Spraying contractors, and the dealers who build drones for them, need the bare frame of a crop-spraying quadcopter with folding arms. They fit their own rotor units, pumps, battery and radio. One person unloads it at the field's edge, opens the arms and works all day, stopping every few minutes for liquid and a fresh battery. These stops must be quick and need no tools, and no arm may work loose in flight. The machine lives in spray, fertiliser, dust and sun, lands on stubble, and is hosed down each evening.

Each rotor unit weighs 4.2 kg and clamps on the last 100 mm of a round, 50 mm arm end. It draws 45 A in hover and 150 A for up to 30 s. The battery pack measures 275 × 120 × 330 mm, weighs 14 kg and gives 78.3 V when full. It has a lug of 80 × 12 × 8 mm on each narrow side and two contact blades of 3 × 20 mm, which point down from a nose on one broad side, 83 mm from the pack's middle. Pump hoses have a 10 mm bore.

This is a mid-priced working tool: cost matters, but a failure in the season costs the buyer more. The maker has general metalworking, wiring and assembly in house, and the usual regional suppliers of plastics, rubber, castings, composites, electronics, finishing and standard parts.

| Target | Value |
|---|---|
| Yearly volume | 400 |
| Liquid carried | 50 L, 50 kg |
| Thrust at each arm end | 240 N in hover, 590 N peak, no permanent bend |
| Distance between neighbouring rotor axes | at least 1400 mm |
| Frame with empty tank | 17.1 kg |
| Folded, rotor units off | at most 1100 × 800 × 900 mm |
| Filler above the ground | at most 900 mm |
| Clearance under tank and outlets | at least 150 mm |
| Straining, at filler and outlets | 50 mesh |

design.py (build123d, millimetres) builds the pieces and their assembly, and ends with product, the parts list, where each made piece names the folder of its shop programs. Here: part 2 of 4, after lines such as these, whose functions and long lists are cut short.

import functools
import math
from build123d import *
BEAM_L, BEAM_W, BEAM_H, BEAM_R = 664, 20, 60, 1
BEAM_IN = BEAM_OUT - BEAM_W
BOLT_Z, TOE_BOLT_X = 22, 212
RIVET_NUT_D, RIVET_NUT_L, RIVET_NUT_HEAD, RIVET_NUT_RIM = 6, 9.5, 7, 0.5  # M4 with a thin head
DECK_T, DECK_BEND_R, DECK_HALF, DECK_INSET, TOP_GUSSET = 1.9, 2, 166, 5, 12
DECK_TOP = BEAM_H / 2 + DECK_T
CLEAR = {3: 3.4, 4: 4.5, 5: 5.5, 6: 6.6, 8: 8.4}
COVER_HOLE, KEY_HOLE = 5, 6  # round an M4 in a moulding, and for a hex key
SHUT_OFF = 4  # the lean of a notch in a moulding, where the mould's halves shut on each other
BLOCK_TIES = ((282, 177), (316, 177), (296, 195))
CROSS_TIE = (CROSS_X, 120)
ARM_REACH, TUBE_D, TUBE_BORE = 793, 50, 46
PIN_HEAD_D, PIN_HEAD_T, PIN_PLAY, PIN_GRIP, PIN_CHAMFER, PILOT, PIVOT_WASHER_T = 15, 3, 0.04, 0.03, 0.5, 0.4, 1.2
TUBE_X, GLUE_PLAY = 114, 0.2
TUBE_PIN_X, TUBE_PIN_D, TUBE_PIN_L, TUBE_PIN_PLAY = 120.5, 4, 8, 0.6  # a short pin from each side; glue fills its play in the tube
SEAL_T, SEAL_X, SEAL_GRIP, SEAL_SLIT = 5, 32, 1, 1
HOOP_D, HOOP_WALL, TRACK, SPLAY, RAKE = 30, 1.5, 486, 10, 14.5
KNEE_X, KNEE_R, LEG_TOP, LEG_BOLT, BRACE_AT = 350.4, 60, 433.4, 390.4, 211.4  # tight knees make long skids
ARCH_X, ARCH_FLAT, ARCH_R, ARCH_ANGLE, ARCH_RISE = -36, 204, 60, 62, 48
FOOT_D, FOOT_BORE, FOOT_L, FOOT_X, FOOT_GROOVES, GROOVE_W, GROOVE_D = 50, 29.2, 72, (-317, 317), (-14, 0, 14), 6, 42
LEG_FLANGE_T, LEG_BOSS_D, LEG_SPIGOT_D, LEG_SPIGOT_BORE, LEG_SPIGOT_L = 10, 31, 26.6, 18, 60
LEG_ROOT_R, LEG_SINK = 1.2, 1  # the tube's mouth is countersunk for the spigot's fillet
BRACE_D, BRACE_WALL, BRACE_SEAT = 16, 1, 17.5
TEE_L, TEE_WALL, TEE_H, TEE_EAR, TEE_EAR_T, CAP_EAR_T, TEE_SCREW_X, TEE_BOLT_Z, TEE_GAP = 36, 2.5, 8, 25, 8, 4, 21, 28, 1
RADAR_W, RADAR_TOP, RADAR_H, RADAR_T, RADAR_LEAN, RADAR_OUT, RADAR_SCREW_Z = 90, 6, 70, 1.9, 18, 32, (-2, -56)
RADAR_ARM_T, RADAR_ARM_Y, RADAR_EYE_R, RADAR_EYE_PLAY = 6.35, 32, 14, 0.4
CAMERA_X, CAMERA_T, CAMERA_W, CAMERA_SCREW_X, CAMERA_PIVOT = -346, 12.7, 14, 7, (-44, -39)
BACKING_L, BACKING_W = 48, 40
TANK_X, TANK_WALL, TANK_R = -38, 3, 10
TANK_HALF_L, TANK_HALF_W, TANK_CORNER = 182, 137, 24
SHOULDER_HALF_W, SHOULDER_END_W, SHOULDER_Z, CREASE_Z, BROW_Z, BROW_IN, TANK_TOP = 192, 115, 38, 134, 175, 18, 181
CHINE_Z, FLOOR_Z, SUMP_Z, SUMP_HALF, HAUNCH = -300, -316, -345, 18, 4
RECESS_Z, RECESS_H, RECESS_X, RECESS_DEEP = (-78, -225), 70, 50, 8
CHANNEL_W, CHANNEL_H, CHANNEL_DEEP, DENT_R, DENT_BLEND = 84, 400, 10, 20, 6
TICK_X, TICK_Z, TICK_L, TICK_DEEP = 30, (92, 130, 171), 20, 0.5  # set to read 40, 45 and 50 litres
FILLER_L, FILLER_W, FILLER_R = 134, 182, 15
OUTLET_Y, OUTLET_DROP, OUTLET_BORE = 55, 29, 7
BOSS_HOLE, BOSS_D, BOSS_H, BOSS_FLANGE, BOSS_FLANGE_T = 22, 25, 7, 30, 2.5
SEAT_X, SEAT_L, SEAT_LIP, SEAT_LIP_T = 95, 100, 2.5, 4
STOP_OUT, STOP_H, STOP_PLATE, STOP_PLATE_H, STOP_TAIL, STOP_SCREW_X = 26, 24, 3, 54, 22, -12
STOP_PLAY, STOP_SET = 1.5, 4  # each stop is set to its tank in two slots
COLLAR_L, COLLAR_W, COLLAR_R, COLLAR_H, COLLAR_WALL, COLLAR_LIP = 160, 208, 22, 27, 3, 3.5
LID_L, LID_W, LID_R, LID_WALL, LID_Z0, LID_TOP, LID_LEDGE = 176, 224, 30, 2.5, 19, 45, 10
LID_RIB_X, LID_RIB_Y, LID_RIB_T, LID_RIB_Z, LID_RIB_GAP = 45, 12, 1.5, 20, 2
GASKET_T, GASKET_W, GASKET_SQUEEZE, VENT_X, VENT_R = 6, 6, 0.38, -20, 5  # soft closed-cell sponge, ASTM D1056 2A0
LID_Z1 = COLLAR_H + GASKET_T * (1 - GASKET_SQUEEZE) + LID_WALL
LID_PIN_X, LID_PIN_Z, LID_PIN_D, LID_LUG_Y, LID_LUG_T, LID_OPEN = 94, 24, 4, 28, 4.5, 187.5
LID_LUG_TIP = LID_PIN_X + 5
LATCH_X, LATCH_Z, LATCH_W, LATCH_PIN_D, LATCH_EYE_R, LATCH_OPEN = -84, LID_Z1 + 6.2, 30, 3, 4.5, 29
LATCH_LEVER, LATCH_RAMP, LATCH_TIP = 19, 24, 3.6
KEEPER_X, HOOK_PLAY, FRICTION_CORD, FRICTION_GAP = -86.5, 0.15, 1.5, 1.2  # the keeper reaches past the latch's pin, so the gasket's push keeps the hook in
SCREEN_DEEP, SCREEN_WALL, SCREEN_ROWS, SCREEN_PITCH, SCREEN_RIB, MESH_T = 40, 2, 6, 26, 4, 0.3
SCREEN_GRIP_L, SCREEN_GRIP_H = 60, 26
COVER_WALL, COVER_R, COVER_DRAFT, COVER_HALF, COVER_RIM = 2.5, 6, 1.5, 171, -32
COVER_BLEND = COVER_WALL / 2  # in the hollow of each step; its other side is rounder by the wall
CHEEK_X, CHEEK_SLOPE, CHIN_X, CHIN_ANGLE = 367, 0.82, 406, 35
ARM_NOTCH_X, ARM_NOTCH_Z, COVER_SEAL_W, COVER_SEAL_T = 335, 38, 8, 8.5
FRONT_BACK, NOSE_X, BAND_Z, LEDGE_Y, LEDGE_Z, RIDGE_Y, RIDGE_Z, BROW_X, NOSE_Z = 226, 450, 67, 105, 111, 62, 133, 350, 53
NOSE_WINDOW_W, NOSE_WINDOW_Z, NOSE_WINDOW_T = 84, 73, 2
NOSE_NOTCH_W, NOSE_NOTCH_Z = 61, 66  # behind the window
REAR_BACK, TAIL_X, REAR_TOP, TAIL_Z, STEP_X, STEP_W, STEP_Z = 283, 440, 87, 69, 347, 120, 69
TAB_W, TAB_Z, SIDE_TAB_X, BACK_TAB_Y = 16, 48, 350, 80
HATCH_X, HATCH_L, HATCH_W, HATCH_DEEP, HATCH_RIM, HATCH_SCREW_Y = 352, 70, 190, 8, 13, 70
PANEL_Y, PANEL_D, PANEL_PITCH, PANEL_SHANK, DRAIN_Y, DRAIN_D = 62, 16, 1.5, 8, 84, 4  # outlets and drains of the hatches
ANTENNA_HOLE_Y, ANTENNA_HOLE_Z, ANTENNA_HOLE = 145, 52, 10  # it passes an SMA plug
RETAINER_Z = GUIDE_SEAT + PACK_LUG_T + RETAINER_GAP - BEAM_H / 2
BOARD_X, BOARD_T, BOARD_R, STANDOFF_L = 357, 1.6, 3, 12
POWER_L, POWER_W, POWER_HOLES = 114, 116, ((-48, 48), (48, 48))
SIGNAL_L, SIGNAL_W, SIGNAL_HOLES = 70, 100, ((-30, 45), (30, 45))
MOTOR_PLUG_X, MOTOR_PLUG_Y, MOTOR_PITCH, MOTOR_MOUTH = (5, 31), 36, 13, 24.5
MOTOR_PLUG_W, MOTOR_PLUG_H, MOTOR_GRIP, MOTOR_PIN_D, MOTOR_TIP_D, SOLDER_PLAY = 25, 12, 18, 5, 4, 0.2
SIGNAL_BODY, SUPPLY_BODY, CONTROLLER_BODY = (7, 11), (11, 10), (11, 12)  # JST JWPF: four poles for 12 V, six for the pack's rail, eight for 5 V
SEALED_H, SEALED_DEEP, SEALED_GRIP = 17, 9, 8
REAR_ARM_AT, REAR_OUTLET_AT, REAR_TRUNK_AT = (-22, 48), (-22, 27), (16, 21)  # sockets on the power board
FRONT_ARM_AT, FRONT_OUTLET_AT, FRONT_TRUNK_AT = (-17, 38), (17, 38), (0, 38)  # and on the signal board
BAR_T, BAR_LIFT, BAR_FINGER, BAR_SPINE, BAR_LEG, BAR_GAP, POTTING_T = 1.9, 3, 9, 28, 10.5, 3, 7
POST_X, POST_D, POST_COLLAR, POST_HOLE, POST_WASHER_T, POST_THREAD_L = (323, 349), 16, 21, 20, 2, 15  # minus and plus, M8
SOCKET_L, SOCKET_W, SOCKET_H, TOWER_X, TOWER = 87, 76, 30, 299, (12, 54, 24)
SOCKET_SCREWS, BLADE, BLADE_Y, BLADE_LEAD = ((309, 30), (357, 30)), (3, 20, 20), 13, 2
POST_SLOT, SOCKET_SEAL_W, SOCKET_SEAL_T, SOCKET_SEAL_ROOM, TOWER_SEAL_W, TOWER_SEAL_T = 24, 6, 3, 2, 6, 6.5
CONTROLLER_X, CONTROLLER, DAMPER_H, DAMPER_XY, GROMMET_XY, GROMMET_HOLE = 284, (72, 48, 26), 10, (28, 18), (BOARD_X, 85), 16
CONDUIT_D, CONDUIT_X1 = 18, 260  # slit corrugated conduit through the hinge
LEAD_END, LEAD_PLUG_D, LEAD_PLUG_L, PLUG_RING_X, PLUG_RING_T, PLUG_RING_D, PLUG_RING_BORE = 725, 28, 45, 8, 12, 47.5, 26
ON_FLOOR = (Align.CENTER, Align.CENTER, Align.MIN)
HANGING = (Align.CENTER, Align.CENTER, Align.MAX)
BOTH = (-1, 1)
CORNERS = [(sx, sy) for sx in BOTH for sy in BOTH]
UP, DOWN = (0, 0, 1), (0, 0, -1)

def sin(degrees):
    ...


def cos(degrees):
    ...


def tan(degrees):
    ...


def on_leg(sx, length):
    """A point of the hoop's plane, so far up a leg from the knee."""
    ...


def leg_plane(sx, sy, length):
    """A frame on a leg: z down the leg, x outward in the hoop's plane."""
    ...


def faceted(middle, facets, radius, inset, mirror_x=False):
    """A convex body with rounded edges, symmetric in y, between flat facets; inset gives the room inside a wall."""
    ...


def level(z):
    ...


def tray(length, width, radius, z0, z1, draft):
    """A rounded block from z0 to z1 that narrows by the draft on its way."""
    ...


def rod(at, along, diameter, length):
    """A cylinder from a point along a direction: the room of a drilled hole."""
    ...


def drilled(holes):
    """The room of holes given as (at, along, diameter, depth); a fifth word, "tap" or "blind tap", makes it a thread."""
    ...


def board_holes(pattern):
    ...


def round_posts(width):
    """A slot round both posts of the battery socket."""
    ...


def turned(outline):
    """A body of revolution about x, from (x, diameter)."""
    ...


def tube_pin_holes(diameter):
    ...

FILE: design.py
# ---------------------------------------------------------------- landing gear


def hoop_moves():
    """The hoop from the front leg's top to the rear one's: (straight, bend angle, bend radius); left turns are positive."""
    arch_run = 2 * ARCH_R * sin(ARCH_ANGLE) + ARCH_RISE * cos(ARCH_ANGLE)
    skid = KNEE_X - ARCH_FLAT / 2 - arch_run
    return [(LEG_TOP, 90 + RAKE, KNEE_R), (skid + ARCH_X, ARCH_ANGLE, ARCH_R), (ARCH_RISE, -ARCH_ANGLE, ARCH_R), (ARCH_FLAT, -ARCH_ANGLE, ARCH_R),
            (ARCH_RISE, ARCH_ANGLE, ARCH_R), (skid - ARCH_X, 90 + RAKE, KNEE_R), (LEG_TOP, 0, 0)]


def hoop_mouths():
    """Each leg's top, and the way down into it."""
    return [((*on_leg(sx, LEG_TOP), 0), (sx * sin(RAKE), -cos(RAKE), 0)) for sx in BOTH]


def make_landing_hoop():
    at, heading = Vector(on_leg(-1, LEG_TOP)), Vector(-sin(RAKE), -cos(RAKE))
    start = Plane(at, x_dir=(0, 0, 1), z_dir=heading)
    with BuildPart() as hoop:
        with BuildLine() as path:
            for straight, angle, radius in hoop_moves():
                at = Line(at, at + heading * straight) @ 1
                if angle:
                    arc = JernArc(at, heading, radius, angle)
                    at, heading = arc @ 1, arc % 1
        with BuildSketch(start):
            Circle(HOOP_D / 2)
            Circle(HOOP_D / 2 - HOOP_WALL, mode=Mode.SUBTRACT)
        sweep(path=path.line)
        for sx in BOTH:
            across = Vector(sx * cos(RAKE), sin(RAKE))
            add(rod(Vector(on_leg(sx, LEG_BOLT)) - across * HOOP_D, across, CLEAR[5], 2 * HOOP_D), mode=Mode.SUBTRACT)
        with Locations(*[Plane(mouth, z_dir=way) for mouth, way in hoop_mouths()]):
            Cone(HOOP_D / 2 - HOOP_WALL + LEG_SINK, HOOP_D / 2 - HOOP_WALL - LEG_SINK, 2 * LEG_SINK, align=ON_FLOOR, mode=Mode.SUBTRACT)
    return hoop.part


def make_foot():
    with BuildPart() as foot:
        with BuildSketch(Plane.XY) as section:
            with Locations((0, FOOT_BORE / 2)):
                Rectangle(FOOT_L, (FOOT_D - FOOT_BORE) / 2, align=(Align.CENTER, Align.MIN))
            with Locations(*[(x, GROOVE_D / 2) for x in FOOT_GROOVES]):
                Rectangle(GROOVE_W, FOOT_D, align=(Align.CENTER, Align.MIN), mode=Mode.SUBTRACT)
            fillet(section.vertices().filter_by_position(Axis.Y, GROOVE_D / 2, FOOT_D), 2)
            chamfer(section.vertices().group_by(Axis.Y)[0], 2)
        revolve(axis=Axis.X)
    return foot.part


def leg_socket_blank():
    """Of the leg at +x, +y, in that leg's frame: z runs down the leg from the tube's end."""
    leg = leg_plane(1, 1, LEG_TOP)
    seat = Plane(Location(leg).inverse() * Pos(0, 0, -DECK_TOP))
    (ax, ay), (bx, by), (cx, cy), (dx, dy) = *BLOCK_TIES, CROSS_TIE
    with BuildPart() as socket:
        with BuildSketch(seat) as flange:
            Polygon((ax - 9, BEAM_IN), (dx - 10, BEAM_IN - 8), (dx - 10, dy - 9), (dx + 8, dy - 9), (dx + 8, BEAM_IN - 10), (bx + 7, BEAM_IN + 8), (bx + 7, by + 5),
                    (cx + 2, cy + 10), (ax - 9, ay + 7), align=None)
            fillet(flange.vertices(), 5)
        extrude(amount=LEG_FLANGE_T / -seat.z_dir.Z, dir=UP)
        Cylinder(LEG_BOSS_D / 2, 30, align=HANGING)
        split(bisect_by=seat, keep=Keep.BOTTOM)
        Cylinder(LEG_SPIGOT_D / 2, LEG_SPIGOT_L, align=ON_FLOOR)
        chamfer(socket.edges().sort_by(Axis.Z)[-1], 1)
        fillet(socket.edges().filter_by(GeomType.CIRCLE).sort_by_distance((0, 0, 0))[0], LEG_ROOT_R)
        Cylinder(LEG_SPIGOT_BORE / 2, 3 * LEG_SPIGOT_L, mode=Mode.SUBTRACT)
    return socket.part


def leg_socket_holes(hand=1):
    leg = leg_plane(1, 1, LEG_TOP)
    ties = [Plane(Location(leg).inverse() * Pos(x, y, -DECK_TOP)) for x, y in (*BLOCK_TIES, CROSS_TIE)]
    flip = lambda v: (v.X, hand * v.Y, v.Z)
    cross = ((LEG_SPIGOT_D / 2, 0, LEG_TOP - LEG_BOLT), (-1, 0, 0), CLEAR[5], LEG_SPIGOT_D + 3)
    return [(flip(tie.origin), flip(-tie.z_dir), 5, LEG_FLANGE_T + 4, "tap") for tie in ties] + [cross]


def make_leg_socket():
    with BuildPart() as socket:
        add(leg_socket_blank())
        add(drilled(leg_socket_holes()), mode=Mode.SUBTRACT)
    return socket.part


def make_mirrored_leg_socket():
    with BuildPart() as socket:
        add(mirror(make_leg_socket(), Plane.XZ, mode=Mode.PRIVATE))
    return socket.part


BRACE_SKEW = math.degrees(math.asin(cos(RAKE) * sin(SPLAY)))
BRACE_L = 2 * (leg_plane(1, 1, BRACE_AT).origin.Y - BRACE_SEAT)


def tee_place(sx, sy):
    """On a leg: z along the brace, y as nearly up the leg as that leaves."""
    leg, inward = leg_plane(sx, sy, BRACE_AT), Vector(0, -sy, 0)
    return Location(Plane(leg.origin, x_dir=inward.cross(leg.z_dir), z_dir=inward))


def leg_room(more=0):
    return Rot(BRACE_SKEW, 0, 0) * rod((0, -40, 0), (0, 1, 0), HOOP_D + 2 * more, 80)


def leg_clamp(ear):
    """Half a ring round the leg, with two ears."""
    with BuildPart() as clamp:
        add(leg_room(TEE_WALL))
        add(tray(2 * TEE_EAR, TEE_H + 2, 2, TEE_GAP / 2, TEE_GAP / 2 + ear, 1))
        add(tray(2 * TEE_EAR + 4, TEE_H, 1, TEE_GAP / 2, HOOP_D, 1), mode=Mode.INTERSECT)
    return clamp.part


def tee_moulding():
    with BuildPart() as tee:
        add(leg_clamp(TEE_EAR_T))
        with Locations((0, 0, 6)):
            Cone(BRACE_D / 2 + TEE_WALL + 0.6, BRACE_D / 2 + TEE_WALL, TEE_L - 6, align=ON_FLOOR)
        add(leg_room(), mode=Mode.SUBTRACT)
        with Locations((0, 0, 6)):
            Cone(BRACE_D / 2, BRACE_D / 2 + 0.3, TEE_L - 6, align=ON_FLOOR, mode=Mode.SUBTRACT)
        with Locations(*[(sx * TEE_SCREW_X, 0) for sx in BOTH]):
            Cylinder(1.15, TEE_EAR_T + TEE_GAP, align=ON_FLOOR, mode=Mode.SUBTRACT)
    return tee.part


def tee_holes():
    return [((0, BRACE_D / 2 + TEE_WALL + 0.2, TEE_BOLT_Z), (0, -1, 0), CLEAR[4], BRACE_D + 2 * TEE_WALL + 3)]


def make_brace_tee():
    with BuildPart() as tee:
        add(tee_moulding())
        add(drilled(tee_holes()), mode=Mode.SUBTRACT)
    return tee.part


def make_tee_cap():
    with BuildPart() as cap:
        add(leg_clamp(CAP_EAR_T))
        add(leg_room(), mode=Mode.SUBTRACT)
        with Locations(*[(sx * TEE_SCREW_X, 0) for sx in BOTH]):
            Cylinder(1.6, HOOP_D, align=ON_FLOOR, mode=Mode.SUBTRACT)
    return cap.part


def brace_holes():
    return [((0, BRACE_D / 2, s * (BRACE_L / 2 + BRACE_SEAT - TEE_BOLT_Z)), (0, -1, 0), CLEAR[4], BRACE_D + 2) for s in BOTH]


def make_brace():
    with BuildPart() as brace:
        Cylinder(BRACE_D / 2, BRACE_L)
        Cylinder(BRACE_D / 2 - BRACE_WALL, BRACE_L, mode=Mode.SUBTRACT)
        add(drilled(brace_holes()), mode=Mode.SUBTRACT)
    return brace.part


def radar_arm_section():
    """About the brace: x toward the plate, y up it."""
    foot = RADAR_TOP - RADAR_H + 1
    with BuildSketch() as section:
        with BuildLine():
            Polyline((0, RADAR_EYE_R), (RADAR_OUT, RADAR_TOP - 1), (RADAR_OUT, foot), (RADAR_OUT - 9, foot), (-RADAR_EYE_R * cos(30), -RADAR_EYE_R * sin(30)))
            ThreePointArc((-RADAR_EYE_R * cos(30), -RADAR_EYE_R * sin(30)), (-RADAR_EYE_R, 0), (0, RADAR_EYE_R))
        make_face()
        with BuildSketch(mode=Mode.SUBTRACT) as window:
            Polygon((-1, -13), (RADAR_OUT - 7, -8), (RADAR_OUT - 7, foot + 9), align=None)
            fillet(window.vertices(), 3.5)
    return section.sketch


def radar_arm_holes():
    plate = [((RADAR_OUT, z, RADAR_ARM_T / 2), (-1, 0, 0), 3, 7.5, "blind tap") for z in RADAR_SCREW_Z]
    return [*plate, ((-RADAR_EYE_R, 0, RADAR_ARM_T / 2), (1, 0, 0), 3, 9, "tap")]


def make_radar_arm():
    with BuildPart() as arm:
        extrude(radar_arm_section(), RADAR_ARM_T, dir=UP)
        Cylinder((BRACE_D + RADAR_EYE_PLAY) / 2, RADAR_ARM_T, align=ON_FLOOR, mode=Mode.SUBTRACT)
        add(drilled(radar_arm_holes()), mode=Mode.SUBTRACT)
    return arm.part


def make_radar_plate():
    with BuildPart() as plate:
        with BuildSketch():
            with Locations((0, RADAR_TOP - RADAR_H / 2)):
                RectangleRounded(RADAR_W, RADAR_H, 5)
                with GridLocations(40, 40, 2, 2):  # for the radar's own screws
                    Circle(CLEAR[3] / 2, mode=Mode.SUBTRACT)
            with Locations(*[(s * RADAR_ARM_Y, z) for s in BOTH for z in RADAR_SCREW_Z]):
                Circle(CLEAR[3] / 2, mode=Mode.SUBTRACT)
        extrude(amount=RADAR_T)
    return plate.part


def make_camera_backing():
    """Inside the lower cover, it spreads the bracket's load."""
    with BuildPart() as plate:
        with BuildSketch():
            RectangleRounded(BACKING_L, BACKING_W, 5)
            with GridLocations(2 * CAMERA_SCREW_X, 0, 2, 1):
                Circle(CLEAR[3] / 2, mode=Mode.SUBTRACT)
        extrude(amount=DECK_T)
    return plate.part


def camera_bracket_section():
    """A hook that hangs from the lower cover, with the camera's pivot in its tip."""
    head, half, (px, py) = CAMERA_SCREW_X + 5, CAMERA_W / 2, CAMERA_PIVOT
    with BuildSketch() as section:
        with BuildLine():
            Polyline((-half - 6, -26), (-head, -10), (-head, 0), (head, 0), (head, -10), (half - 6, -33))
            ThreePointArc((half - 6, -33), (-22, -52), (px - 4, py - 5.5))
            ThreePointArc((px - 4, py - 5.5), (px - 5.5, py + 4), (px + 4, py + 5.5))
            ThreePointArc((px + 4, py + 5.5), (-26, -38), (-half - 6, -26))
        make_face()
    return section.sketch


def camera_bracket_holes():
    return [((s * CAMERA_SCREW_X, 0, CAMERA_T / 2), (0, -1, 0), 3, 7, "blind tap") for s in BOTH] + [((*CAMERA_PIVOT, CAMERA_T), DOWN, CLEAR[4], CAMERA_T + 2)]


def make_camera_bracket():
    with BuildPart() as bracket:
        extrude(camera_bracket_section(), CAMERA_T, dir=UP)
        add(drilled(camera_bracket_holes()), mode=Mode.SUBTRACT)
    return bracket.part


# ---------------------------------------------------------------- tank and filler


def dent(length, width, deep, inset):
    """A stiffening recess in a wall at z = 0, with flanks of 45 degrees that blend into wall and floor."""
    mouth = 0.1 - inset
    rim = mouth + inset / sin(45)
    with BuildPart() as room:
        with BuildSketch(Plane.XY.offset(mouth).reverse()):
            RectangleRounded(length + 2 * rim, width + 2 * rim, DENT_R + rim)
        extrude(amount=mouth + deep + inset, taper=45)
        with Locations((0, 0, mouth)):
            Box(length + 2 * DENT_R, width + 2 * DENT_R, 1, align=ON_FLOOR)
        fillet(room.edges().group_by(Axis.Z)[0], DENT_BLEND + inset)
        fillet(room.faces().filter_by(Plane.XY).sort_by(Axis.Z)[1].inner_wires()[0].edges(), DENT_BLEND + TANK_WALL - inset)
        extrude(room.faces().sort_by(Axis.Z)[-1], TANK_WALL)
    return room.part


@functools.cache
def tank_body(inset):
    """The tank's outside, or with the wall as inset the room for the liquid. The mould parts at x = 0."""
    end, side, wide = TANK_HALF_L, TANK_HALF_W, SHOULDER_HALF_W
    corner = end - TANK_CORNER
    lean = corner * tan(1)
    belly = faceted((0, 0, -100), [
        level(SHOULDER_Z + 40),
        ((0, side, 0), (corner, side - lean, 0), (0, side, 1)),
        ((corner, side - lean, 0), (end, side - lean - TANK_CORNER, 0), (corner, side - lean, 1)),
        ((end, 0, 0), (end, 1, 0), (end, 0, 1)),
        ((0, side, CHINE_Z - 3), (corner, side - lean, CHINE_Z + 4), (0, side - 32, SUMP_Z)),
        ((SUMP_HALF, 0, SUMP_Z), (SUMP_HALF, 1, SUMP_Z), (corner, 0, FLOOR_Z)),
        ((corner, 0, FLOOR_Z), (corner, 1, FLOOR_Z), (end, 0, FLOOR_Z + 22)),
        level(SUMP_Z)], TANK_R, inset, mirror_x=True)
    shoulder = faceted((0, 0, 100), [
        level(SHOULDER_Z),
        ((corner, wide - lean, SHOULDER_Z + 24), (end, SHOULDER_END_W, SHOULDER_Z + 24), (corner - 14, wide - lean, SHOULDER_Z)),
        ((0, wide, 0), (corner, wide - lean, 0), (0, wide, 1)),
        ((corner, wide - lean, 0), (end, SHOULDER_END_W, 0), (corner, wide - lean, 1)),
        ((end, 0, 0), (end, 1, 0), (end, 0, 1)),
        ((0, wide, CREASE_Z), (corner, wide - lean, CREASE_Z), (0, wide - BROW_IN, BROW_Z)),
        ((corner, wide - lean, CREASE_Z), (end, SHOULDER_END_W, CREASE_Z), (corner - 14, wide - lean - BROW_IN, BROW_Z)),
        ((end, 0, CREASE_Z), (end, 1, CREASE_Z), (end - 20, 0, BROW_Z)),
        ((0, wide - BROW_IN, BROW_Z), (1, wide - BROW_IN, BROW_Z), (0, COLLAR_W / 2 + 6, TANK_TOP)),
        ((end - 20, 0, BROW_Z), (end - 20, 1, BROW_Z), (COLLAR_L / 2 + 6, 0, TANK_TOP)),
        level(TANK_TOP)], TANK_R, inset, mirror_x=True)
    haunch = faceted((0, 0, SHOULDER_Z), [
        level(SHOULDER_Z + 45), level(SHOULDER_Z - 40),
        ((0, side, SHOULDER_Z - HAUNCH), (corner, side - lean, SHOULDER_Z - HAUNCH), (0, side + HAUNCH, SHOULDER_Z)),
        ((0, side + 25, 0), (1, side + 25, 0), (0, side + 25, 1)),
        ((corner + 2, side - lean, SHOULDER_Z), (corner + 2, side, SHOULDER_Z), (corner - 2, side, SHOULDER_Z - 8)),
        ((corner + 2, 0, 0), (corner + 2, 1, 0), (corner + 2, 0, 1))], TANK_R, inset, mirror_x=True)
    recess, channel = dent(end, RECESS_H, RECESS_DEEP, inset), dent(CHANNEL_W, CHANNEL_H, CHANNEL_DEEP, inset)
    with BuildPart() as body:
        add([belly, shoulder, haunch])
        for turn in (Rot(0, 0, 0), Rot(0, 0, 180), Rot(180, 0, 0), Rot(0, 180, 0)):
            for z in RECESS_Z:
                add(Pos(0, 0, z) * turn * Pos(0, side, 0) * Rot(0, 0, -1) * Pos(RECESS_X + end / 2, 0) * Rot(-90, 0, 0) * recess, mode=Mode.SUBTRACT)
        for sx in BOTH:
            add(Plane((sx * end, 0, -CHANNEL_H / 2), x_dir=(0, 1, 0), z_dir=(sx, 0, 0)) * channel, mode=Mode.SUBTRACT)
    return body.part


def tank_ticks():
    """The level scale on both sides of the shoulder."""
    marks = []
    for z in TICK_Z:
        lean = math.degrees(math.atan2(BROW_IN, BROW_Z - CREASE_Z)) if z > CREASE_Z else 0
        y = SHOULDER_HALF_W - TICK_X * tan(1) - (z - CREASE_Z) * tan(lean)
        marks += [Pos(TICK_X, sy * y, z) * Rot(0, 0, -sy) * Rot(sy * lean, 0, 0) * Pos(0, sy * (1.5 - TICK_DEEP)) * Solid.make_box(TICK_L, 3, 2, Plane((-TICK_L / 2, -1.5, -1))) for sy in BOTH]
    return marks


def outlet_holes():
    return [((0, sy * OUTLET_Y, SUMP_Z), UP, BOSS_HOLE, 2 * TANK_WALL) for sy in BOTH]


def make_tank():
    with BuildPart() as tank:
        add(tank_body(0))
        add(tank_body(TANK_WALL), mode=Mode.SUBTRACT)
        add(tank_ticks(), mode=Mode.SUBTRACT)
        with BuildSketch(Plane.XY.offset(TANK_TOP)):
            RectangleRounded(FILLER_L, FILLER_W, FILLER_R)
        extrude(amount=-2 * TANK_WALL, mode=Mode.SUBTRACT)
        add(drilled(outlet_holes()), mode=Mode.SUBTRACT)
    return tank.part


def make_tank_seat():
    thick = SHOULDER_Z - BEAM_H / 2
    with BuildPart() as seat:
        with BuildSketch(Plane.YZ):
            Polygon((0, 0), (BEAM_W, 0), (BEAM_W, thick), (-2, thick), (-SEAT_LIP_T, 0), (-SEAT_LIP_T, -SEAT_LIP), (0, -SEAT_LIP), align=None)
        extrude(amount=SEAT_L / 2, both=True)
    return seat.part


def stop_wedge(inset):
    """The stop's wedge, which faces the tank's corner at 45 degrees; x runs along the beam, z into the bay."""
    with BuildPart() as wedge:
        for z in (0, STOP_OUT - inset):
            start, end = z + inset / sin(45), STOP_OUT + 6 - inset - z * tan(1)
            with BuildSketch(Plane.XY.offset(z)):
                with Locations(((start + end) / 2, 0)):
                    Rectangle(end - start, STOP_H - 2 * inset - 2 * z * tan(1))
        loft(ruled=True)
    return wedge.part


STOP_SCREWS = [(STOP_SCREW_X, s * BOLT_Z) for s in BOTH]


def stop_recesses():
    """Room for the rivet nuts' heads."""
    return [Pos(x, y) * tray(STOP_SET + RIVET_NUT_HEAD + 1, RIVET_NUT_HEAD + 0.6, 3, 0, RIVET_NUT_RIM, 5) for x, y in STOP_SCREWS]


def make_tank_stop():
    with BuildPart() as stop:
        with Locations((6 - STOP_TAIL / 2, 0)):
            add(tray(STOP_TAIL + 12, STOP_PLATE_H, 3, 0, STOP_PLATE, 1))
        add(stop_wedge(0))
        add(stop_wedge(STOP_PLATE), mode=Mode.SUBTRACT)
        add(stop_recesses(), mode=Mode.SUBTRACT)
        with BuildSketch():
            with Locations(*STOP_SCREWS):
                SlotCenterToCenter(STOP_SET, CLEAR[4])
        extrude(amount=STOP_PLATE, mode=Mode.SUBTRACT)
    return stop.part


def collar_rooms():
    return [tray(COLLAR_L - 2 * COLLAR_WALL, COLLAR_W - 2 * COLLAR_WALL, COLLAR_R - COLLAR_WALL, COLLAR_H, COLLAR_WALL, 1), tray(FILLER_L, FILLER_W, FILLER_R, COLLAR_WALL, 0, 1)]


def collar_moulding():
    neck = COLLAR_H - COLLAR_WALL
    with BuildPart() as lug:
        for y in (-LID_LUG_T / 2, LID_LUG_T / 2):
            with BuildSketch(Plane.XZ.offset(y)):
                Polygon((COLLAR_L / 2 - 2, 8), (LID_PIN_X + 3, LID_PIN_Z - 4.5), (LID_LUG_TIP - 0.1, LID_PIN_Z - 1), (LID_LUG_TIP, COLLAR_H),
                        (LID_PIN_X + 2, LID_PIN_Z + 5), (LID_PIN_X - 2, LID_PIN_Z + 5), (LID_PIN_X - 5, COLLAR_H), (COLLAR_L / 2 - 2, COLLAR_H), align=None)
        loft(ruled=True)
        draft(lug.faces().filter_by(Axis.Y), Plane.XY.offset(COLLAR_H).reverse(), 0.7)
    with BuildPart() as keeper:
        with Locations((KEEPER_X + 4, 0)):
            add(tray(8, LATCH_W - 1, 1, COLLAR_H, neck, 1))
        split(bisect_by=Plane((KEEPER_X + 1, 0, neck), z_dir=(1, 0, 1.2)))
    with BuildPart() as collar:
        add(tray(COLLAR_L, COLLAR_W, COLLAR_R, neck, 0, 1))
        add(tray(COLLAR_L + 2 * COLLAR_LIP, COLLAR_W + 2 * COLLAR_LIP, COLLAR_R + COLLAR_LIP, COLLAR_H, neck, 1))
        with Locations(*[(0, sy * LID_LUG_Y) for sy in BOTH]):
            add(lug.part)
        add(keeper.part)
        add(collar_rooms(), mode=Mode.SUBTRACT)
    return collar.part


def collar_holes():
    return [((LID_PIN_X, sy * (LID_LUG_Y + 2.5), LID_PIN_Z), (0, -sy, 0), LID_PIN_D - 0.1, 7) for sy in BOTH]


def make_filler_collar():
    with BuildPart() as collar:
        add(collar_moulding())
        add(drilled(collar_holes()), mode=Mode.SUBTRACT)
    return collar.part


LID_EAR_Y, LATCH_EAR_Y = LID_LUG_Y + LID_LUG_T + 0.4, LATCH_W / 2 + LID_LUG_T / 2 + FRICTION_GAP


def lid_body(inset):
    slope = LID_LEDGE / (LID_TOP - LID_Z1)
    crown = 2 * (LID_LEDGE + inset * (math.hypot(1, slope) - slope))
    with BuildPart() as body:
        add(tray(LID_L - 2 * inset, LID_W - 2 * inset, LID_R - inset, LID_Z0, LID_Z1 - inset, 1))
        fillet(body.edges().group_by(Axis.Z)[-1], 0.5 if inset else 1)
        add(tray(LID_L - crown, LID_W - crown, LID_R - crown / 2 + 2, LID_Z1 - inset, LID_TOP - inset, math.degrees(math.atan(slope))))
        fillet(body.edges().group_by(Axis.Z)[-1], 5 - inset)
    return body.part


def lid_room():
    """The lid's hollow. Four ribs cross it inside the collar's mouth, and keep the far sides down on the gasket."""
    inset = 2 * (COLLAR_WALL + LID_RIB_GAP)
    with BuildPart() as room:
        add(lid_body(LID_WALL))
        with BuildSketch(Plane.XY.offset(LID_TOP)):
            with GridLocations(2 * LID_RIB_X, 0, 2, 1):
                Rectangle(LID_RIB_T, COLLAR_W - inset)
            with GridLocations(0, 2 * LID_RIB_Y, 1, 2):
                Rectangle(COLLAR_L - inset, LID_RIB_T)
        extrude(amount=LID_RIB_Z - LID_TOP, taper=0.5, mode=Mode.SUBTRACT)
        fillet(room.edges(Select.NEW).filter_by_position(Axis.Z, LID_Z1, LID_TOP), LID_WALL / 4)
    return room.part


def lid_ear(points, z0):
    with BuildPart() as ear:
        with BuildSketch(Plane.XZ):
            Polygon(*points, align=None)
        extrude(amount=LID_LUG_T / 2, both=True)
        draft(ear.faces().filter_by(Axis.Y), Plane.XY.offset(z0), 0.7)
    return ear.part


def lid_notches():
    """Gaps in the skirt for the collar's lugs and its keeper. Their sides lean by the shut-off, but for the one along a hinge's ear."""
    foot, top = LID_Z0 - 1, LID_Z1 - LID_WALL - 0.6
    with BuildPart() as lugs:
        for z in (foot, top):
            lean, ear = (top - z) * tan(SHUT_OFF), LID_EAR_Y - LID_LUG_T / 2 + 0.2 + (top - z) * tan(1)
            with BuildSketch(Plane.XY.offset(z)):
                with Locations((LID_L / 2 - 1, ear)):
                    Rectangle(6 + 2 * lean, LID_LUG_T + 3.2 + lean + (top - z) * tan(1), align=(Align.CENTER, Align.MAX))
        loft(ruled=True)
        mirror(about=Plane.XZ)
    return [*lugs.solids(), Pos(-LID_L / 2 + 1, 0) * tray(8, LATCH_W + 2.4, 1, foot, COLLAR_H + 1, SHUT_OFF)]


def lid_moulding():
    hinge_ear = lid_ear([(LID_L / 2 - 1.5, LID_Z0), (LID_PIN_X + 5, LID_Z0), (LID_PIN_X + 4.8, LID_PIN_Z + 3), (LID_PIN_X + 1, LID_Z1 - 1.5), (LID_L / 2 - 1.5, LID_Z1 - 1.5)], LID_Z0)
    latch_ear = lid_ear([(LATCH_X - 3.5, LID_Z1 - 1.5), (LATCH_X + 7, LID_Z1 - 1.5), (LATCH_X + 16, LATCH_Z + 4), (LATCH_X - 1, LATCH_Z + 4), (LATCH_X - 3.3, LATCH_Z + 2)], LID_Z1)
    with BuildPart() as lid:
        add(lid_body(0))
        with Locations(*[(0, sy * LID_EAR_Y) for sy in BOTH]):
            add(hinge_ear)
        with Locations(*[(0, sy * LATCH_EAR_Y) for sy in BOTH]):
            add(latch_ear)
        add([lid_room(), *lid_notches()], mode=Mode.SUBTRACT)
    return lid.part


def lid_holes():
    hinge = [((LID_PIN_X, sy * (LID_EAR_Y + 2.5), LID_PIN_Z), (0, -sy, 0), LID_PIN_D + 0.2, 7) for sy in BOTH]
    latch = [((LATCH_X, sy * (LATCH_EAR_Y + 2.5), LATCH_Z), (0, -sy, 0), LATCH_PIN_D + 0.2, 7) for sy in BOTH]
    return hinge + latch + [((VENT_X + x * VENT_R, y * VENT_R, LID_TOP), DOWN, 3, 5) for x, y in ((0, 0), (1, 0), (0, 1), (-1, 0), (0, -1))]


def make_lid():
    with BuildPart() as lid:
        add(lid_moulding())
        add(drilled(lid_holes()), mode=Mode.SUBTRACT)
    return lid.part


def latch_section():
    """About its pin: the eye, the leg with its thumb lever, the hook whose long ramp draws the lid down by the collar's keeper, and a tail that stops it."""
    eye, hook = LATCH_EYE_R, COLLAR_H - COLLAR_WALL - HOOK_PLAY - LATCH_Z
    with BuildSketch() as section:
        Polygon((0, eye), (-eye - 2.5, eye), (-eye - 2.5, hook - 6), (-eye - 6, hook - LATCH_LEVER + 1), (-eye - 3.5, hook - LATCH_LEVER), (-eye, hook - 6), (-eye, hook - 3.5),
                (LATCH_TIP - 1, hook - 3.5), (LATCH_TIP, hook - 2.4), (LATCH_TIP, hook - (LATCH_TIP + 1) * tan(LATCH_RAMP)), (-1, hook), (-eye, hook), (-eye, 0), (0, 0), align=None)
        fillet(section.vertices().group_by(Axis.Y)[-1].sort_by(Axis.X)[0], eye)
        Circle(eye)
        Polygon((0, eye), (0, 1), (9, 1.5), (9, 3.5), align=None)
    return section.sketch


def latch_holes():
    return [((0, 0, LATCH_W / 2), DOWN, LATCH_PIN_D - PIN_GRIP, LATCH_W)]


def make_lid_latch():
    with BuildPart() as latch:
        extrude(latch_section(), LATCH_W / 2, dir=UP, both=True)
        add(drilled(latch_holes()), mode=Mode.SUBTRACT)
    return latch.part


def make_lid_gasket():
    """It is pushed into the lid, whose skirt grips it."""
    length, width, radius = LID_L - 2 * LID_WALL + SEAL_GRIP, LID_W - 2 * LID_WALL + SEAL_GRIP, LID_R - LID_WALL + SEAL_GRIP / 2
    with BuildPart() as gasket:
        with BuildSketch():
            RectangleRounded(length, width, radius)
            RectangleRounded(length - 2 * GASKET_W, width - 2 * GASKET_W, radius - GASKET_W, mode=Mode.SUBTRACT)
        extrude(amount=GASKET_T)
    return gasket.part


def screen_room(inset):
    return tray(FILLER_L - 3 - 2 * inset, FILLER_W - 3 - 2 * inset, FILLER_R - inset, SCREEN_WALL, inset - SCREEN_DEEP, 3)


def make_filler_screen():
    with BuildPart() as screen:
        add(tray(FILLER_L + 17, FILLER_W + 17, FILLER_R + 4, 0, SCREEN_WALL, 1))
        add(screen_room(0))
        add(screen_room(SCREEN_WALL), mode=Mode.SUBTRACT)
        add(tray(SCREEN_WALL + 0.4, SCREEN_GRIP_L, 1, SCREEN_WALL - SCREEN_DEEP, SCREEN_GRIP_H - SCREEN_DEEP, 1))
        with BuildSketch(Plane.XY.offset(-SCREEN_DEEP)):
            with GridLocations(FILLER_L / 2 - 12, SCREEN_PITCH, 2, SCREEN_ROWS):
                RectangleRounded(FILLER_L / 2 - 18, SCREEN_PITCH - SCREEN_RIB, 2)
        extrude(amount=SCREEN_WALL, mode=Mode.SUBTRACT)
    return screen.part


# ---------------------------------------------------------------- covers. Each is drawn toward +x; the front one is turned round.


def skirt_facets(back, tip):
    """The upright walls that both covers share: side, cheek, end and back."""
    def wall(a, b, inward):
        return (*a, COVER_RIM), (*b, COVER_RIM), (a[0] + inward[0] * tan(COVER_DRAFT), a[1] + inward[1] * tan(COVER_DRAFT), COVER_RIM + 1)
    return [
        wall((0, COVER_HALF), (1, COVER_HALF), (0, -1)),
        wall((CHEEK_X, COVER_HALF), (CHEEK_X + 1, COVER_HALF - CHEEK_SLOPE), (0, -math.hypot(1, CHEEK_SLOPE))),
        wall((tip, 0), (tip, 1), (-1, 0)),
        ((back, 0, DECK_TOP), (back, 1, DECK_TOP), (back + tan(COVER_DRAFT), 0, DECK_TOP + 1)),
        level(COVER_RIM - 60)]

def side_wall_y(z):
    return COVER_HALF - (z - COVER_RIM) * tan(COVER_DRAFT)


@functools.cache
def front_body(inset):
    band, tip = side_wall_y(BAND_Z), NOSE_X - 2
    hull = faceted((330, 0, 40), [
        *skirt_facets(FRONT_BACK, NOSE_X),
        ((0, band, BAND_Z), (1, band, BAND_Z), (0, LEDGE_Y, LEDGE_Z)),
        ((BROW_X + 5, 0, LEDGE_Z), (BROW_X + 5, 1, LEDGE_Z), (tip, 0, NOSE_Z)),
        ((BROW_X + 5, LEDGE_Y, LEDGE_Z), (CHEEK_X - 1, band, BAND_Z), (tip, LEDGE_Y - 3, NOSE_Z - 6)),
        level(LEDGE_Z)], COVER_R, inset)
    ridge = faceted((330, 0, 90), [
        ((0, RIDGE_Y + 10, LEDGE_Z), (1, RIDGE_Y + 10, LEDGE_Z), (0, RIDGE_Y, RIDGE_Z)),
        ((BROW_X, RIDGE_Y + 10, LEDGE_Z), (BROW_X, RIDGE_Y, RIDGE_Z), (tip, RIDGE_Y - 8, NOSE_Z + 29)),
        ((BROW_X, 0, RIDGE_Z), (BROW_X, 1, RIDGE_Z), (tip, 0, NOSE_Z + 29)),
        *skirt_facets(FRONT_BACK, NOSE_X)[2:4],
        level(RIDGE_Z), level(NOSE_Z - 20)], COVER_R, inset)
    with BuildPart() as body:
        add(hull.fuse(ridge, tol=0.001))
        creases = [body.edges().sort_by_distance(((FRONT_BACK + BROW_X) / 2, sy * (RIDGE_Y + 10), LEDGE_Z - inset))[0] for sy in BOTH]
        fillet(creases, COVER_BLEND + inset)
    return body.part


@functools.cache
def rear_body(inset):
    hull = faceted((360, 0, 30), [
        *skirt_facets(REAR_BACK, TAIL_X),
        ((CHEEK_X + 10, 0, REAR_TOP), (CHEEK_X + 10, 1, REAR_TOP), (TAIL_X, 0, TAIL_Z)),
        level(REAR_TOP)], COVER_R, inset)
    with BuildPart() as step:
        with Locations((STEP_X - 60, 0, 0)):
            add(tray(120 + 2 * inset, STEP_W + 2 * inset, 12 + inset, STEP_Z - inset, REAR_TOP + 5, -10))
        fillet(step.edges().group_by(Axis.Z)[0], COVER_BLEND + inset)
    with BuildPart() as body:
        add(hull)
        add(step.part, mode=Mode.SUBTRACT)
        fillet(body.edges(Select.NEW), COVER_BLEND + COVER_WALL - inset)
    return body.part


def under_rim(back, tip, lift=0):
    """All that lies under a cover's rim: the notch over the arm roots, the skirt and the chin. The back wall laps the deck's edge."""
    far = tip + 60
    with BuildPart() as under:
        with BuildSketch(Plane.XZ):
            Polygon((150, ARM_NOTCH_Z), (ARM_NOTCH_X - 2, ARM_NOTCH_Z), (ARM_NOTCH_X + 2, COVER_RIM), (CHIN_X, COVER_RIM),
                    (far, COVER_RIM + (far - CHIN_X) * tan(CHIN_ANGLE)), (far, -120), (150, -120), align=None)
        extrude(amount=COVER_HALF + 60, both=True)
        with Locations((back - 15, 0, 0)):
            add(tray(60, 2 * BEAM_IN - 10, 3, ARM_NOTCH_Z + 1, BEAM_H / 2, 5), mode=Mode.SUBTRACT)
    return Pos(0, 0, lift) * under.part


def cover_holes(back):
    sides = [((SIDE_TAB_X, sy * (side_wall_y(TAB_Z) + 0.2), TAB_Z), (0, -sy, 0), COVER_HOLE, 2 * COVER_WALL) for sy in BOTH]
    return sides + [((back, sy * BACK_TAB_Y, TAB_Z), (1, 0, 0), COVER_HOLE, 2 * COVER_WALL) for sy in BOTH]


def wall_notch(x, out, width, top):
    """An opening from the rim up, through an end wall: it starts at x, inside the cover, and runs out toward +x or -x."""
    flare = 90 * tan(SHUT_OFF)
    with BuildPart() as notch:
        with BuildSketch(Plane.YZ.offset(x)):
            Polygon((-width / 2, top), (-width / 2 - flare, top - 90), (width / 2 + flare, top - 90), (width / 2, top), align=None)
        extrude(amount=50 * out)
    return notch.part


def nose_notch():
    return wall_notch(NOSE_X - 8, 1, NOSE_NOTCH_W, NOSE_NOTCH_Z)


def front_cover_moulding():
    with BuildPart() as cover:
        add(front_body(0))
        add(front_body(COVER_WALL), mode=Mode.SUBTRACT)
        add(under_rim(FRONT_BACK, NOSE_X), mode=Mode.SUBTRACT)
        add(nose_notch(), mode=Mode.SUBTRACT)
    return cover.part


def antenna_holes():
    """In the back wall, beside the antenna mounts."""
    x = FRONT_BACK + (ANTENNA_HOLE_Z - DECK_TOP) * tan(COVER_DRAFT)
    return [((x, sy * ANTENNA_HOLE_Y, ANTENNA_HOLE_Z), (cos(COVER_DRAFT), 0, -sin(COVER_DRAFT)), ANTENNA_HOLE, 2 * COVER_WALL) for sy in BOTH]


def make_front_cover():
    with BuildPart() as cover:
        add(front_cover_moulding())
        add(drilled(cover_holes(FRONT_BACK) + antenna_holes()), mode=Mode.SUBTRACT)
    return cover.part


def socket_notch():
    return wall_notch(REAR_BACK + 6, -1, SOCKET_W + 2, DECK_TOP + SOCKET_H + 1)


def tower_window():
    return Pos(TOWER_X, 0) * tray(TOWER[0] + 2, TOWER[1] + 2, 2, STEP_Z + 1, STEP_Z - COVER_WALL - 1, 2)


def rear_cover_moulding():
    with BuildPart() as cover:
        add(rear_body(0))
        add(rear_body(COVER_WALL), mode=Mode.SUBTRACT)
        add([under_rim(REAR_BACK, TAIL_X), socket_notch(), tower_window()], mode=Mode.SUBTRACT)
    return cover.part


def make_rear_cover():
    with BuildPart() as cover:
        add(rear_cover_moulding())
        add(drilled(cover_holes(REAR_BACK)), mode=Mode.SUBTRACT)
    return cover.part


NOSE_WINDOW_H = NOSE_WINDOW_Z - COVER_RIM - (NOSE_X - CHIN_X) * tan(CHIN_ANGLE)


def make_nose_window():
    with BuildPart() as window:
        with BuildSketch():
            RectangleRounded(NOSE_WINDOW_H, NOSE_WINDOW_W, 6)
        extrude(amount=NOSE_WINDOW_T)
    return window.part


def cover_seal(back):
    with BuildPart() as seal:
        with BuildSketch():
            RectangleRounded(BEAM_L / 2 - back - 2, COVER_SEAL_W, 1)
        extrude(amount=COVER_SEAL_T)
    return seal.part


def make_front_seal():
    return cover_seal(FRONT_BACK)


def make_rear_seal():
    return cover_seal(REAR_BACK)


def make_tower_seal():
    """It hugs the battery socket's tower, and the rear cover squeezes it under its window."""
    with BuildPart() as seal:
        with BuildSketch():
            RectangleRounded(TOWER[0] + 2 * TOWER_SEAL_W, TOWER[1] + 2 * TOWER_SEAL_W, 6)
            RectangleRounded(TOWER[0] - SEAL_GRIP, TOWER[1] - SEAL_GRIP, 3, mode=Mode.SUBTRACT)
        extrude(amount=TOWER_SEAL_T)
    return seal.part


def make_socket_seal():
    """Under the battery socket, it shuts the deck's slot for the posts."""
    with BuildPart() as seal:
        with BuildSketch():
            add(round_posts(POST_SLOT + 2 * SOCKET_SEAL_W))
            add(round_posts(POST_SLOT), mode=Mode.SUBTRACT)
        extrude(amount=SOCKET_SEAL_T)
    return seal.part


HATCH_SCREWS = [(sx * (HATCH_L + HATCH_RIM) / 2, sy * HATCH_SCREW_Y) for sx, sy in CORNERS]


def hatch_body(inset):
    """The lower cover's dish under its flange, or with the wall as inset the room over both."""
    with BuildPart() as body:
        add(tray(HATCH_L + 2 * HATCH_RIM, HATCH_W + 2 * HATCH_RIM, 10, inset, inset - COVER_WALL, 1))
        add(tray(HATCH_L - 2 * inset, HATCH_W - 2 * inset, 10 - inset, 0, inset - HATCH_DEEP - COVER_WALL, 10))
        fillet(body.faces().filter_by(Plane.XY).sort_by(Axis.Z)[1].inner_wires()[0].edges(), COVER_BLEND + inset)
        fillet(body.edges().group_by(Axis.Z)[0], COVER_BLEND + COVER_WALL - inset)
    return body.part


def make_lower_cover():
    """Its floor has two outlets, two drains, and the holes of the camera's bracket."""
    with BuildPart() as cover:
        add(hatch_body(0))
        add(hatch_body(COVER_WALL), mode=Mode.SUBTRACT)
        with Locations(*HATCH_SCREWS):
            Cylinder(COVER_HOLE / 2, COVER_WALL, align=HANGING, mode=Mode.SUBTRACT)
        with Locations(*[(-CAMERA_X - HATCH_X + sx * CAMERA_SCREW_X, 0, -HATCH_DEEP) for sx in BOTH]):
            Cylinder(CLEAR[3] / 2, COVER_WALL, align=HANGING, mode=Mode.SUBTRACT)
        for y, diameter in ((PANEL_Y, PANEL_D + 0.3), (DRAIN_Y, DRAIN_D)):
            with Locations(*[(0, sy * y, -HATCH_DEEP) for sy in BOTH]):
                Cylinder(diameter / 2, COVER_WALL, align=HANGING, mode=Mode.SUBTRACT)
    return cover.part


# ---------------------------------------------------------------- boards, bare, and the bus bars


def motor_sockets():
    """On the power board: each at the middle of its two pins, x toward its mouth."""
    return [Pos(x, sy * MOTOR_PLUG_Y, BOARD_T) * Rot(0, 0, sy * 90) for sy in BOTH for x in MOTOR_PLUG_X]


def motor_pins(pole):
    """The motor sockets' plus (1) or minus (-1) pins."""
    return [tuple((place * Pos(0, -pole * MOTOR_PITCH / 2)).position)[:2] for place in motor_sockets()]


def board_socket(at, side):
    return Pos(at[0], side * at[1], BOARD_T)


def power_sockets():
    """The power board's four-pole sockets (two arms, rear radar) and six-pole ones (pumps, trunk)."""
    return [*(board_socket(REAR_ARM_AT, s) for s in BOTH), board_socket(REAR_OUTLET_AT, -1)], [board_socket(REAR_OUTLET_AT, 1), board_socket(REAR_TRUNK_AT, -1)]


def signal_sockets():
    """The signal board's four-pole sockets (two arms, radar, camera) and its six-pole one (trunk)."""
    return [board_socket(at, s) for at in (FRONT_ARM_AT, FRONT_OUTLET_AT) for s in BOTH], [board_socket(FRONT_TRUNK_AT, 1)]


def controller_socket():
    """The signal board's only eight-pole socket: the flight controller's 5 V lead fits no other, and no other lead fits here."""
    return board_socket(FRONT_TRUNK_AT, -1)


def bare_board(length, width, holes):
    with BuildPart() as board:
        with BuildSketch():
            RectangleRounded(length, width, BOARD_R)
            for x, y, diameter in holes:
                with Locations((x, y)):
                    Circle(diameter / 2, mode=Mode.SUBTRACT)
        extrude(amount=BOARD_T)
    return board.part


POSTS = [(x - BOARD_X, 0) for x in POST_X]


def make_power_board():
    """The posts' screws pass right through it, so no laminate is clamped."""
    pins = [(x, y, MOTOR_PIN_D + SOLDER_PLAY) for pole in BOTH for x, y in motor_pins(pole)]
    return bare_board(POWER_L, POWER_W, [(x, y, 3.2) for x, y in board_holes(POWER_HOLES)] + pins + [(x, y, POST_HOLE) for x, y in POSTS])


def make_signal_board():
    return bare_board(SIGNAL_L, SIGNAL_W, [(x, y, 3.2) for x, y in board_holes(SIGNAL_HOLES)])


def bus_bar(outline, pole, root):
    """A copper bar with a finger from y = root to each pin of its pole."""
    pins = motor_pins(pole)
    with BuildPart() as bar:
        with BuildSketch() as plan:
            Polygon(*outline, align=None)
            for x, y in pins:
                with Locations((x, math.copysign((abs(y) + root) / 2, y))):
                    Rectangle(BAR_FINGER, abs(abs(y) - root) + BAR_FINGER)
            fillet(plan.vertices(), 2)
            with Locations(*pins):
                Circle((MOTOR_TIP_D + SOLDER_PLAY) / 2, mode=Mode.SUBTRACT)
            with Locations(POSTS[pole > 0]):
                Circle(CLEAR[8] / 2, mode=Mode.SUBTRACT)
        extrude(amount=BAR_T)
    return bar.part


def make_plus_bar():
    """A comb between the two rows of motor sockets."""
    start, end, half = POSTS[1][0] - POST_COLLAR / 2, max(x for x, y in motor_pins(1)) + BAR_FINGER / 2, BAR_SPINE / 2
    return bus_bar([(start, -half), (end, -half), (end, half), (start, half)], 1, 0)


def make_minus_bar():
    """A fork that reaches round the outside of the comb."""
    inner = MOTOR_PLUG_Y + BAR_FINGER / 2 + BAR_GAP
    outer, back, front = inner + BAR_LEG, POSTS[0][0] - POST_COLLAR / 2, POSTS[0][0] + POST_COLLAR / 2

    def leg(side):
        end = max(x for x, y in motor_pins(-1) if y * side > 0) + BAR_FINGER / 2
        return [(x, side * y) for x, y in ((back, outer - 24), (back + 24, outer), (end, outer), (end, inner), (front + 9, inner), (front, inner - 9))]

    return bus_bar([*leg(-1), *reversed(leg(1))], -1, inner + BAR_LEG / 2)


# ---------------------------------------------------------------- bought parts


def make_arm_tube():
    with BuildPart() as tube:
        add(turned([(TUBE_X, TUBE_BORE), (ARM_REACH, TUBE_BORE), (ARM_REACH, TUBE_D), (TUBE_X, TUBE_D)]))
        add(drilled(tube_pin_holes(TUBE_PIN_D + TUBE_PIN_PLAY)), mode=Mode.SUBTRACT)
    return tube.part


POST_L = STANDOFF_L - BAR_LIFT - BAR_T


def make_battery_socket():
    """Its posts are insulated down to their end faces."""
    top = SOCKET_H + TOWER[2]
    with BuildPart() as socket:
        with Locations((REAR_BACK, 0)):
            Box(SOCKET_L, SOCKET_W, SOCKET_H, align=(Align.MIN, Align.CENTER, Align.MIN))
        fillet(socket.edges().filter_by(Axis.Z), 3)
        with Locations((TOWER_X, 0)):
            add(tray(*TOWER[:2], 3, SOCKET_H, top, 1))
        with Locations(*[(TOWER_X, s * BLADE_Y, top) for s in BOTH]):
            Box(*BLADE, align=HANGING, mode=Mode.SUBTRACT)
            add(tray(BLADE[0] + 2 * BLADE_LEAD, BLADE[1] + 2 * BLADE_LEAD, BLADE_LEAD + 0.1, 0, -2 * BLADE_LEAD, 26), mode=Mode.SUBTRACT)
        extrude(round_posts(POST_SLOT + 2 * SOCKET_SEAL_W), SOCKET_SEAL_ROOM, dir=UP, mode=Mode.SUBTRACT)
        for diameter, short in ((POST_D, 0), (POST_COLLAR, 0.2)):
            add([rod((x, 0, SOCKET_SEAL_ROOM), DOWN, diameter, SOCKET_SEAL_ROOM + POST_L - short) for x in POST_X])
        add([rod((x, 0, -POST_L), UP, 8, POST_THREAD_L) for x in POST_X], mode=Mode.SUBTRACT)
        add([rod((x, y, 0), UP, 4, 11) for x, y in board_holes(SOCKET_SCREWS)], mode=Mode.SUBTRACT)
    return socket.part


def make_potting():
    """Cast on the power board over bars and pins, in a mould whose plugs keep the posts' lands and the standoffs' seats bare."""
    with BuildPart() as resin:
        add(tray(POWER_L - 1, POWER_W - 1, BOARD_R, 0, -POTTING_T, 3))
        with Locations((0, 0, -BAR_LIFT - BAR_T)):
            add([make_plus_bar(), make_minus_bar()], mode=Mode.SUBTRACT)
        add([rod((x, y, 0), DOWN, diameter, deep) for pole in BOTH for x, y in motor_pins(pole)
             for diameter, deep in ((MOTOR_PIN_D, BAR_LIFT), (MOTOR_TIP_D + SOLDER_PLAY, BAR_LIFT + BAR_T + 0.6))], mode=Mode.SUBTRACT)
        add([rod((x, y, 0), DOWN, POST_HOLE, POTTING_T) for x, y in POSTS], mode=Mode.SUBTRACT)
        add([rod((x, y, 0), DOWN, 6, POTTING_T) for x, y in board_holes(POWER_HOLES)], mode=Mode.SUBTRACT)
    return resin.part


def make_post_cap():
    """It plugs the board's hole over a post's screw."""
    plug_d, room = POST_HOLE + SEAL_GRIP / 2, POST_HOLE - 4
    with BuildPart() as cap:
        add(Rot(0, -90, 0) * turned([(0, room), (0, plug_d), (BOARD_T, plug_d), (BOARD_T, POST_HOLE + 4), (BOARD_T + 1.2, POST_HOLE + 4), (5.5, room), (5.5, 0), (4, 0), (4, room - 2)]))
    return cap.part


def connector(back, mouth, width, height, pocket):
    with BuildPart() as socket:
        with Locations((-back, 0)):
            Box(back + mouth, width, height, align=(Align.MIN, Align.CENTER, Align.MIN))
        with Locations((mouth, 0, height / 2)):
            Box(pocket, width - 2, height - 2, align=(Align.MAX, Align.CENTER, Align.CENTER), mode=Mode.SUBTRACT)
        with Locations((mouth, 0, height - 1)):  # the key
            Box(pocket, 2, 1, align=(Align.MAX, Align.CENTER, Align.MAX))
    return socket.part


def plug(mouth, width, height, pocket, grip):
    with BuildPart() as body:
        with Locations((mouth, 0, height / 2)):
            Box(grip, width, height, align=(Align.MIN, Align.CENTER, Align.CENTER))
            Box(pocket, width - 2 + PIN_GRIP, height - 2, align=(Align.MAX, Align.CENTER, Align.CENTER))
        with Locations((mouth, 0, height - 1)):
            Box(pocket, 2, 1, align=(Align.MAX, Align.CENTER, Align.MAX), mode=Mode.SUBTRACT)
    return body.part


def make_motor_socket():
    with BuildPart() as socket:
        add(connector(4, MOTOR_MOUTH, MOTOR_PLUG_W, MOTOR_PLUG_H, 11))
        for diameter, length in ((MOTOR_PIN_D, BOARD_T + BAR_LIFT), (MOTOR_TIP_D, BOARD_T + BAR_LIFT + BAR_T + 0.6)):
            add([rod((0, s * MOTOR_PITCH / 2, 0), DOWN, diameter, length) for s in BOTH])
    return socket.part


def make_motor_plug():
    return plug(MOTOR_MOUTH, MOTOR_PLUG_W, MOTOR_PLUG_H, 11, MOTOR_GRIP)


def sealed_socket(length, width):
    """Its mouth is toward +z. A rib in the pocket is the key, and the barb outside takes the plug's latch."""
    with BuildPart() as socket:
        Box(length, width, SEALED_H, align=ON_FLOOR)
        with Locations((0, 0, SEALED_H)):
            Box(length - 2, width - 2, SEALED_DEEP, align=HANGING, mode=Mode.SUBTRACT)
        with Locations((length / 2 - 1, 0, SEALED_H)):
            Box(1, 2, SEALED_DEEP, align=(Align.MAX, Align.CENTER, Align.MAX))
        with BuildSketch(Plane.XZ):
            Polygon((-length / 2, SEALED_H - 5), (-length / 2, SEALED_H - 2), (-length / 2 - 0.7, SEALED_H - 5), align=None)
        extrude(amount=2, both=True)
    return socket.part


def sealed_plug(length, width):
    """A thumb bends its latch off the socket's barb."""
    side, barb = -length / 2, SEALED_H - 5.05
    with BuildPart() as body:
        with Locations((0, 0, SEALED_H)):
            Box(length, width, SEALED_GRIP, align=ON_FLOOR)
            Box(length - 2.1, width - 2.1, SEALED_DEEP - 0.5, align=HANGING)
        with Locations((length / 2 - 1, 0, SEALED_H)):
            Box(1.1, 2.1, SEALED_DEEP, align=(Align.MAX, Align.CENTER, Align.MAX), mode=Mode.SUBTRACT)
        with BuildSketch(Plane.XZ):
            top = SEALED_H + SEALED_GRIP
            Polygon((side, top), (side - 1.8, top), (side - 1.8, barb - 2), (side - 0.8, barb - 2), (side - 0.2, barb), (side - 0.8, barb), (side - 0.8, top - 2), (side, top - 2), align=None)
        extrude(amount=2, both=True)
    return body.part


def make_lead_end():
    """The sealed plug in which an arm's leads end. It passes through hinge and tube; its tab draws it out of the tip to meet the rotor unit's lead."""
    seat, rim = (PLUG_RING_X, PLUG_RING_X + PLUG_RING_T), LEAD_PLUG_D + 3
    with BuildPart() as end:
        add(turned([(0, 0), (0, CONDUIT_D), (seat[0], rim), (seat[0], LEAD_PLUG_D), (seat[1], LEAD_PLUG_D), (seat[1], rim), (seat[1] + 4, LEAD_PLUG_D), (LEAD_PLUG_L, LEAD_PLUG_D), (LEAD_PLUG_L, 0)]))
        add([rod((LEAD_PLUG_L, 0, s * MOTOR_PITCH / 2), (-1, 0, 0), 7, 18) for s in BOTH], mode=Mode.SUBTRACT)
        add([rod((LEAD_PLUG_L, sy * 8, sz * 2), (-1, 0, 0), 1.5, 8) for sy, sz in CORNERS], mode=Mode.SUBTRACT)
        with Locations((LEAD_PLUG_L, LEAD_PLUG_D / 2, 0)):  # the keyway
            Box(18, 5, 4, align=(Align.MAX, Align.CENTER, Align.CENTER), mode=Mode.SUBTRACT)
        with Locations((seat[1], -LEAD_PLUG_D / 2, 0)):
            Box(ARM_REACH - LEAD_END - seat[1] - 1, 1.5, 10, align=(Align.MIN, Align.CENTER, Align.CENTER))
    return end.part


def controller_port(side):
    return Pos(CONTROLLER[0] / 4, side * CONTROLLER[1] / 2, CONTROLLER[2] / 2) * Rot(-90 * side, 0, 0)


def make_flight_controller():
    """One port takes its supply and the bus, the other the radio receiver; each side has an SMA jack for an antenna."""
    with BuildPart() as case:
        Box(*CONTROLLER, align=ON_FLOOR)
        fillet(case.edges().filter_by(Axis.Z), 4)
        chamfer(case.edges().group_by(Axis.Z)[-1], 1)
        add([controller_port(s) * sealed_socket(*SIGNAL_BODY) for s in BOTH])
        add([rod((-CONTROLLER[0] / 4, s * CONTROLLER[1] / 2, CONTROLLER[2] / 2), (0, s, 0), 6.35, 8) for s in BOTH])
        add([rod((sx * DAMPER_XY[0], sy * DAMPER_XY[1], 0), UP, 3, 6) for sx, sy in CORNERS], mode=Mode.SUBTRACT)
    return case.part


def hexagon(flats, z0, z1):
    with BuildPart() as prism:
        with BuildSketch(Plane.XY.offset(z0)):
            RegularPolygon(flats / 2, 6, major_radius=False)
        extrude(amount=z1 - z0)
    return prism.part


def make_panel_socket():
    """An M12 panel socket, with its sealing cap on."""
    with BuildPart() as socket:
        add([hexagon(PANEL_D + 3, 0, 3), rod((0, 0, 0), DOWN, PANEL_D, PANEL_SHANK), rod((0, 0, 3), UP, PANEL_D - 1, 8)])
        chamfer([socket.edges().sort_by(Axis.Z)[end] for end in (0, -1)], 0.8)
    return socket.part


def make_panel_nut():
    with BuildPart() as part:
        add(hexagon(PANEL_D + 3, 0, 3))
        Cylinder(PANEL_D / 2, 3, align=ON_FLOOR, mode=Mode.SUBTRACT)
    return part.part


def retainer_stop(radius, height, turn):
    """The stop pin in a retainer's post, or the arc that it sweeps in the lever."""
    with BuildPart() as stop:
        with BuildSketch(Plane.XY.offset(RETAINER_Z)):
            if turn:
                SlotArc(CenterArc((0, 0), 4.5, 90, -turn, mode=Mode.PRIVATE), 2 * radius)
            else:
                with Locations((0, 4.5)):
                    Circle(radius)
        extrude(amount=height)
    return stop.part
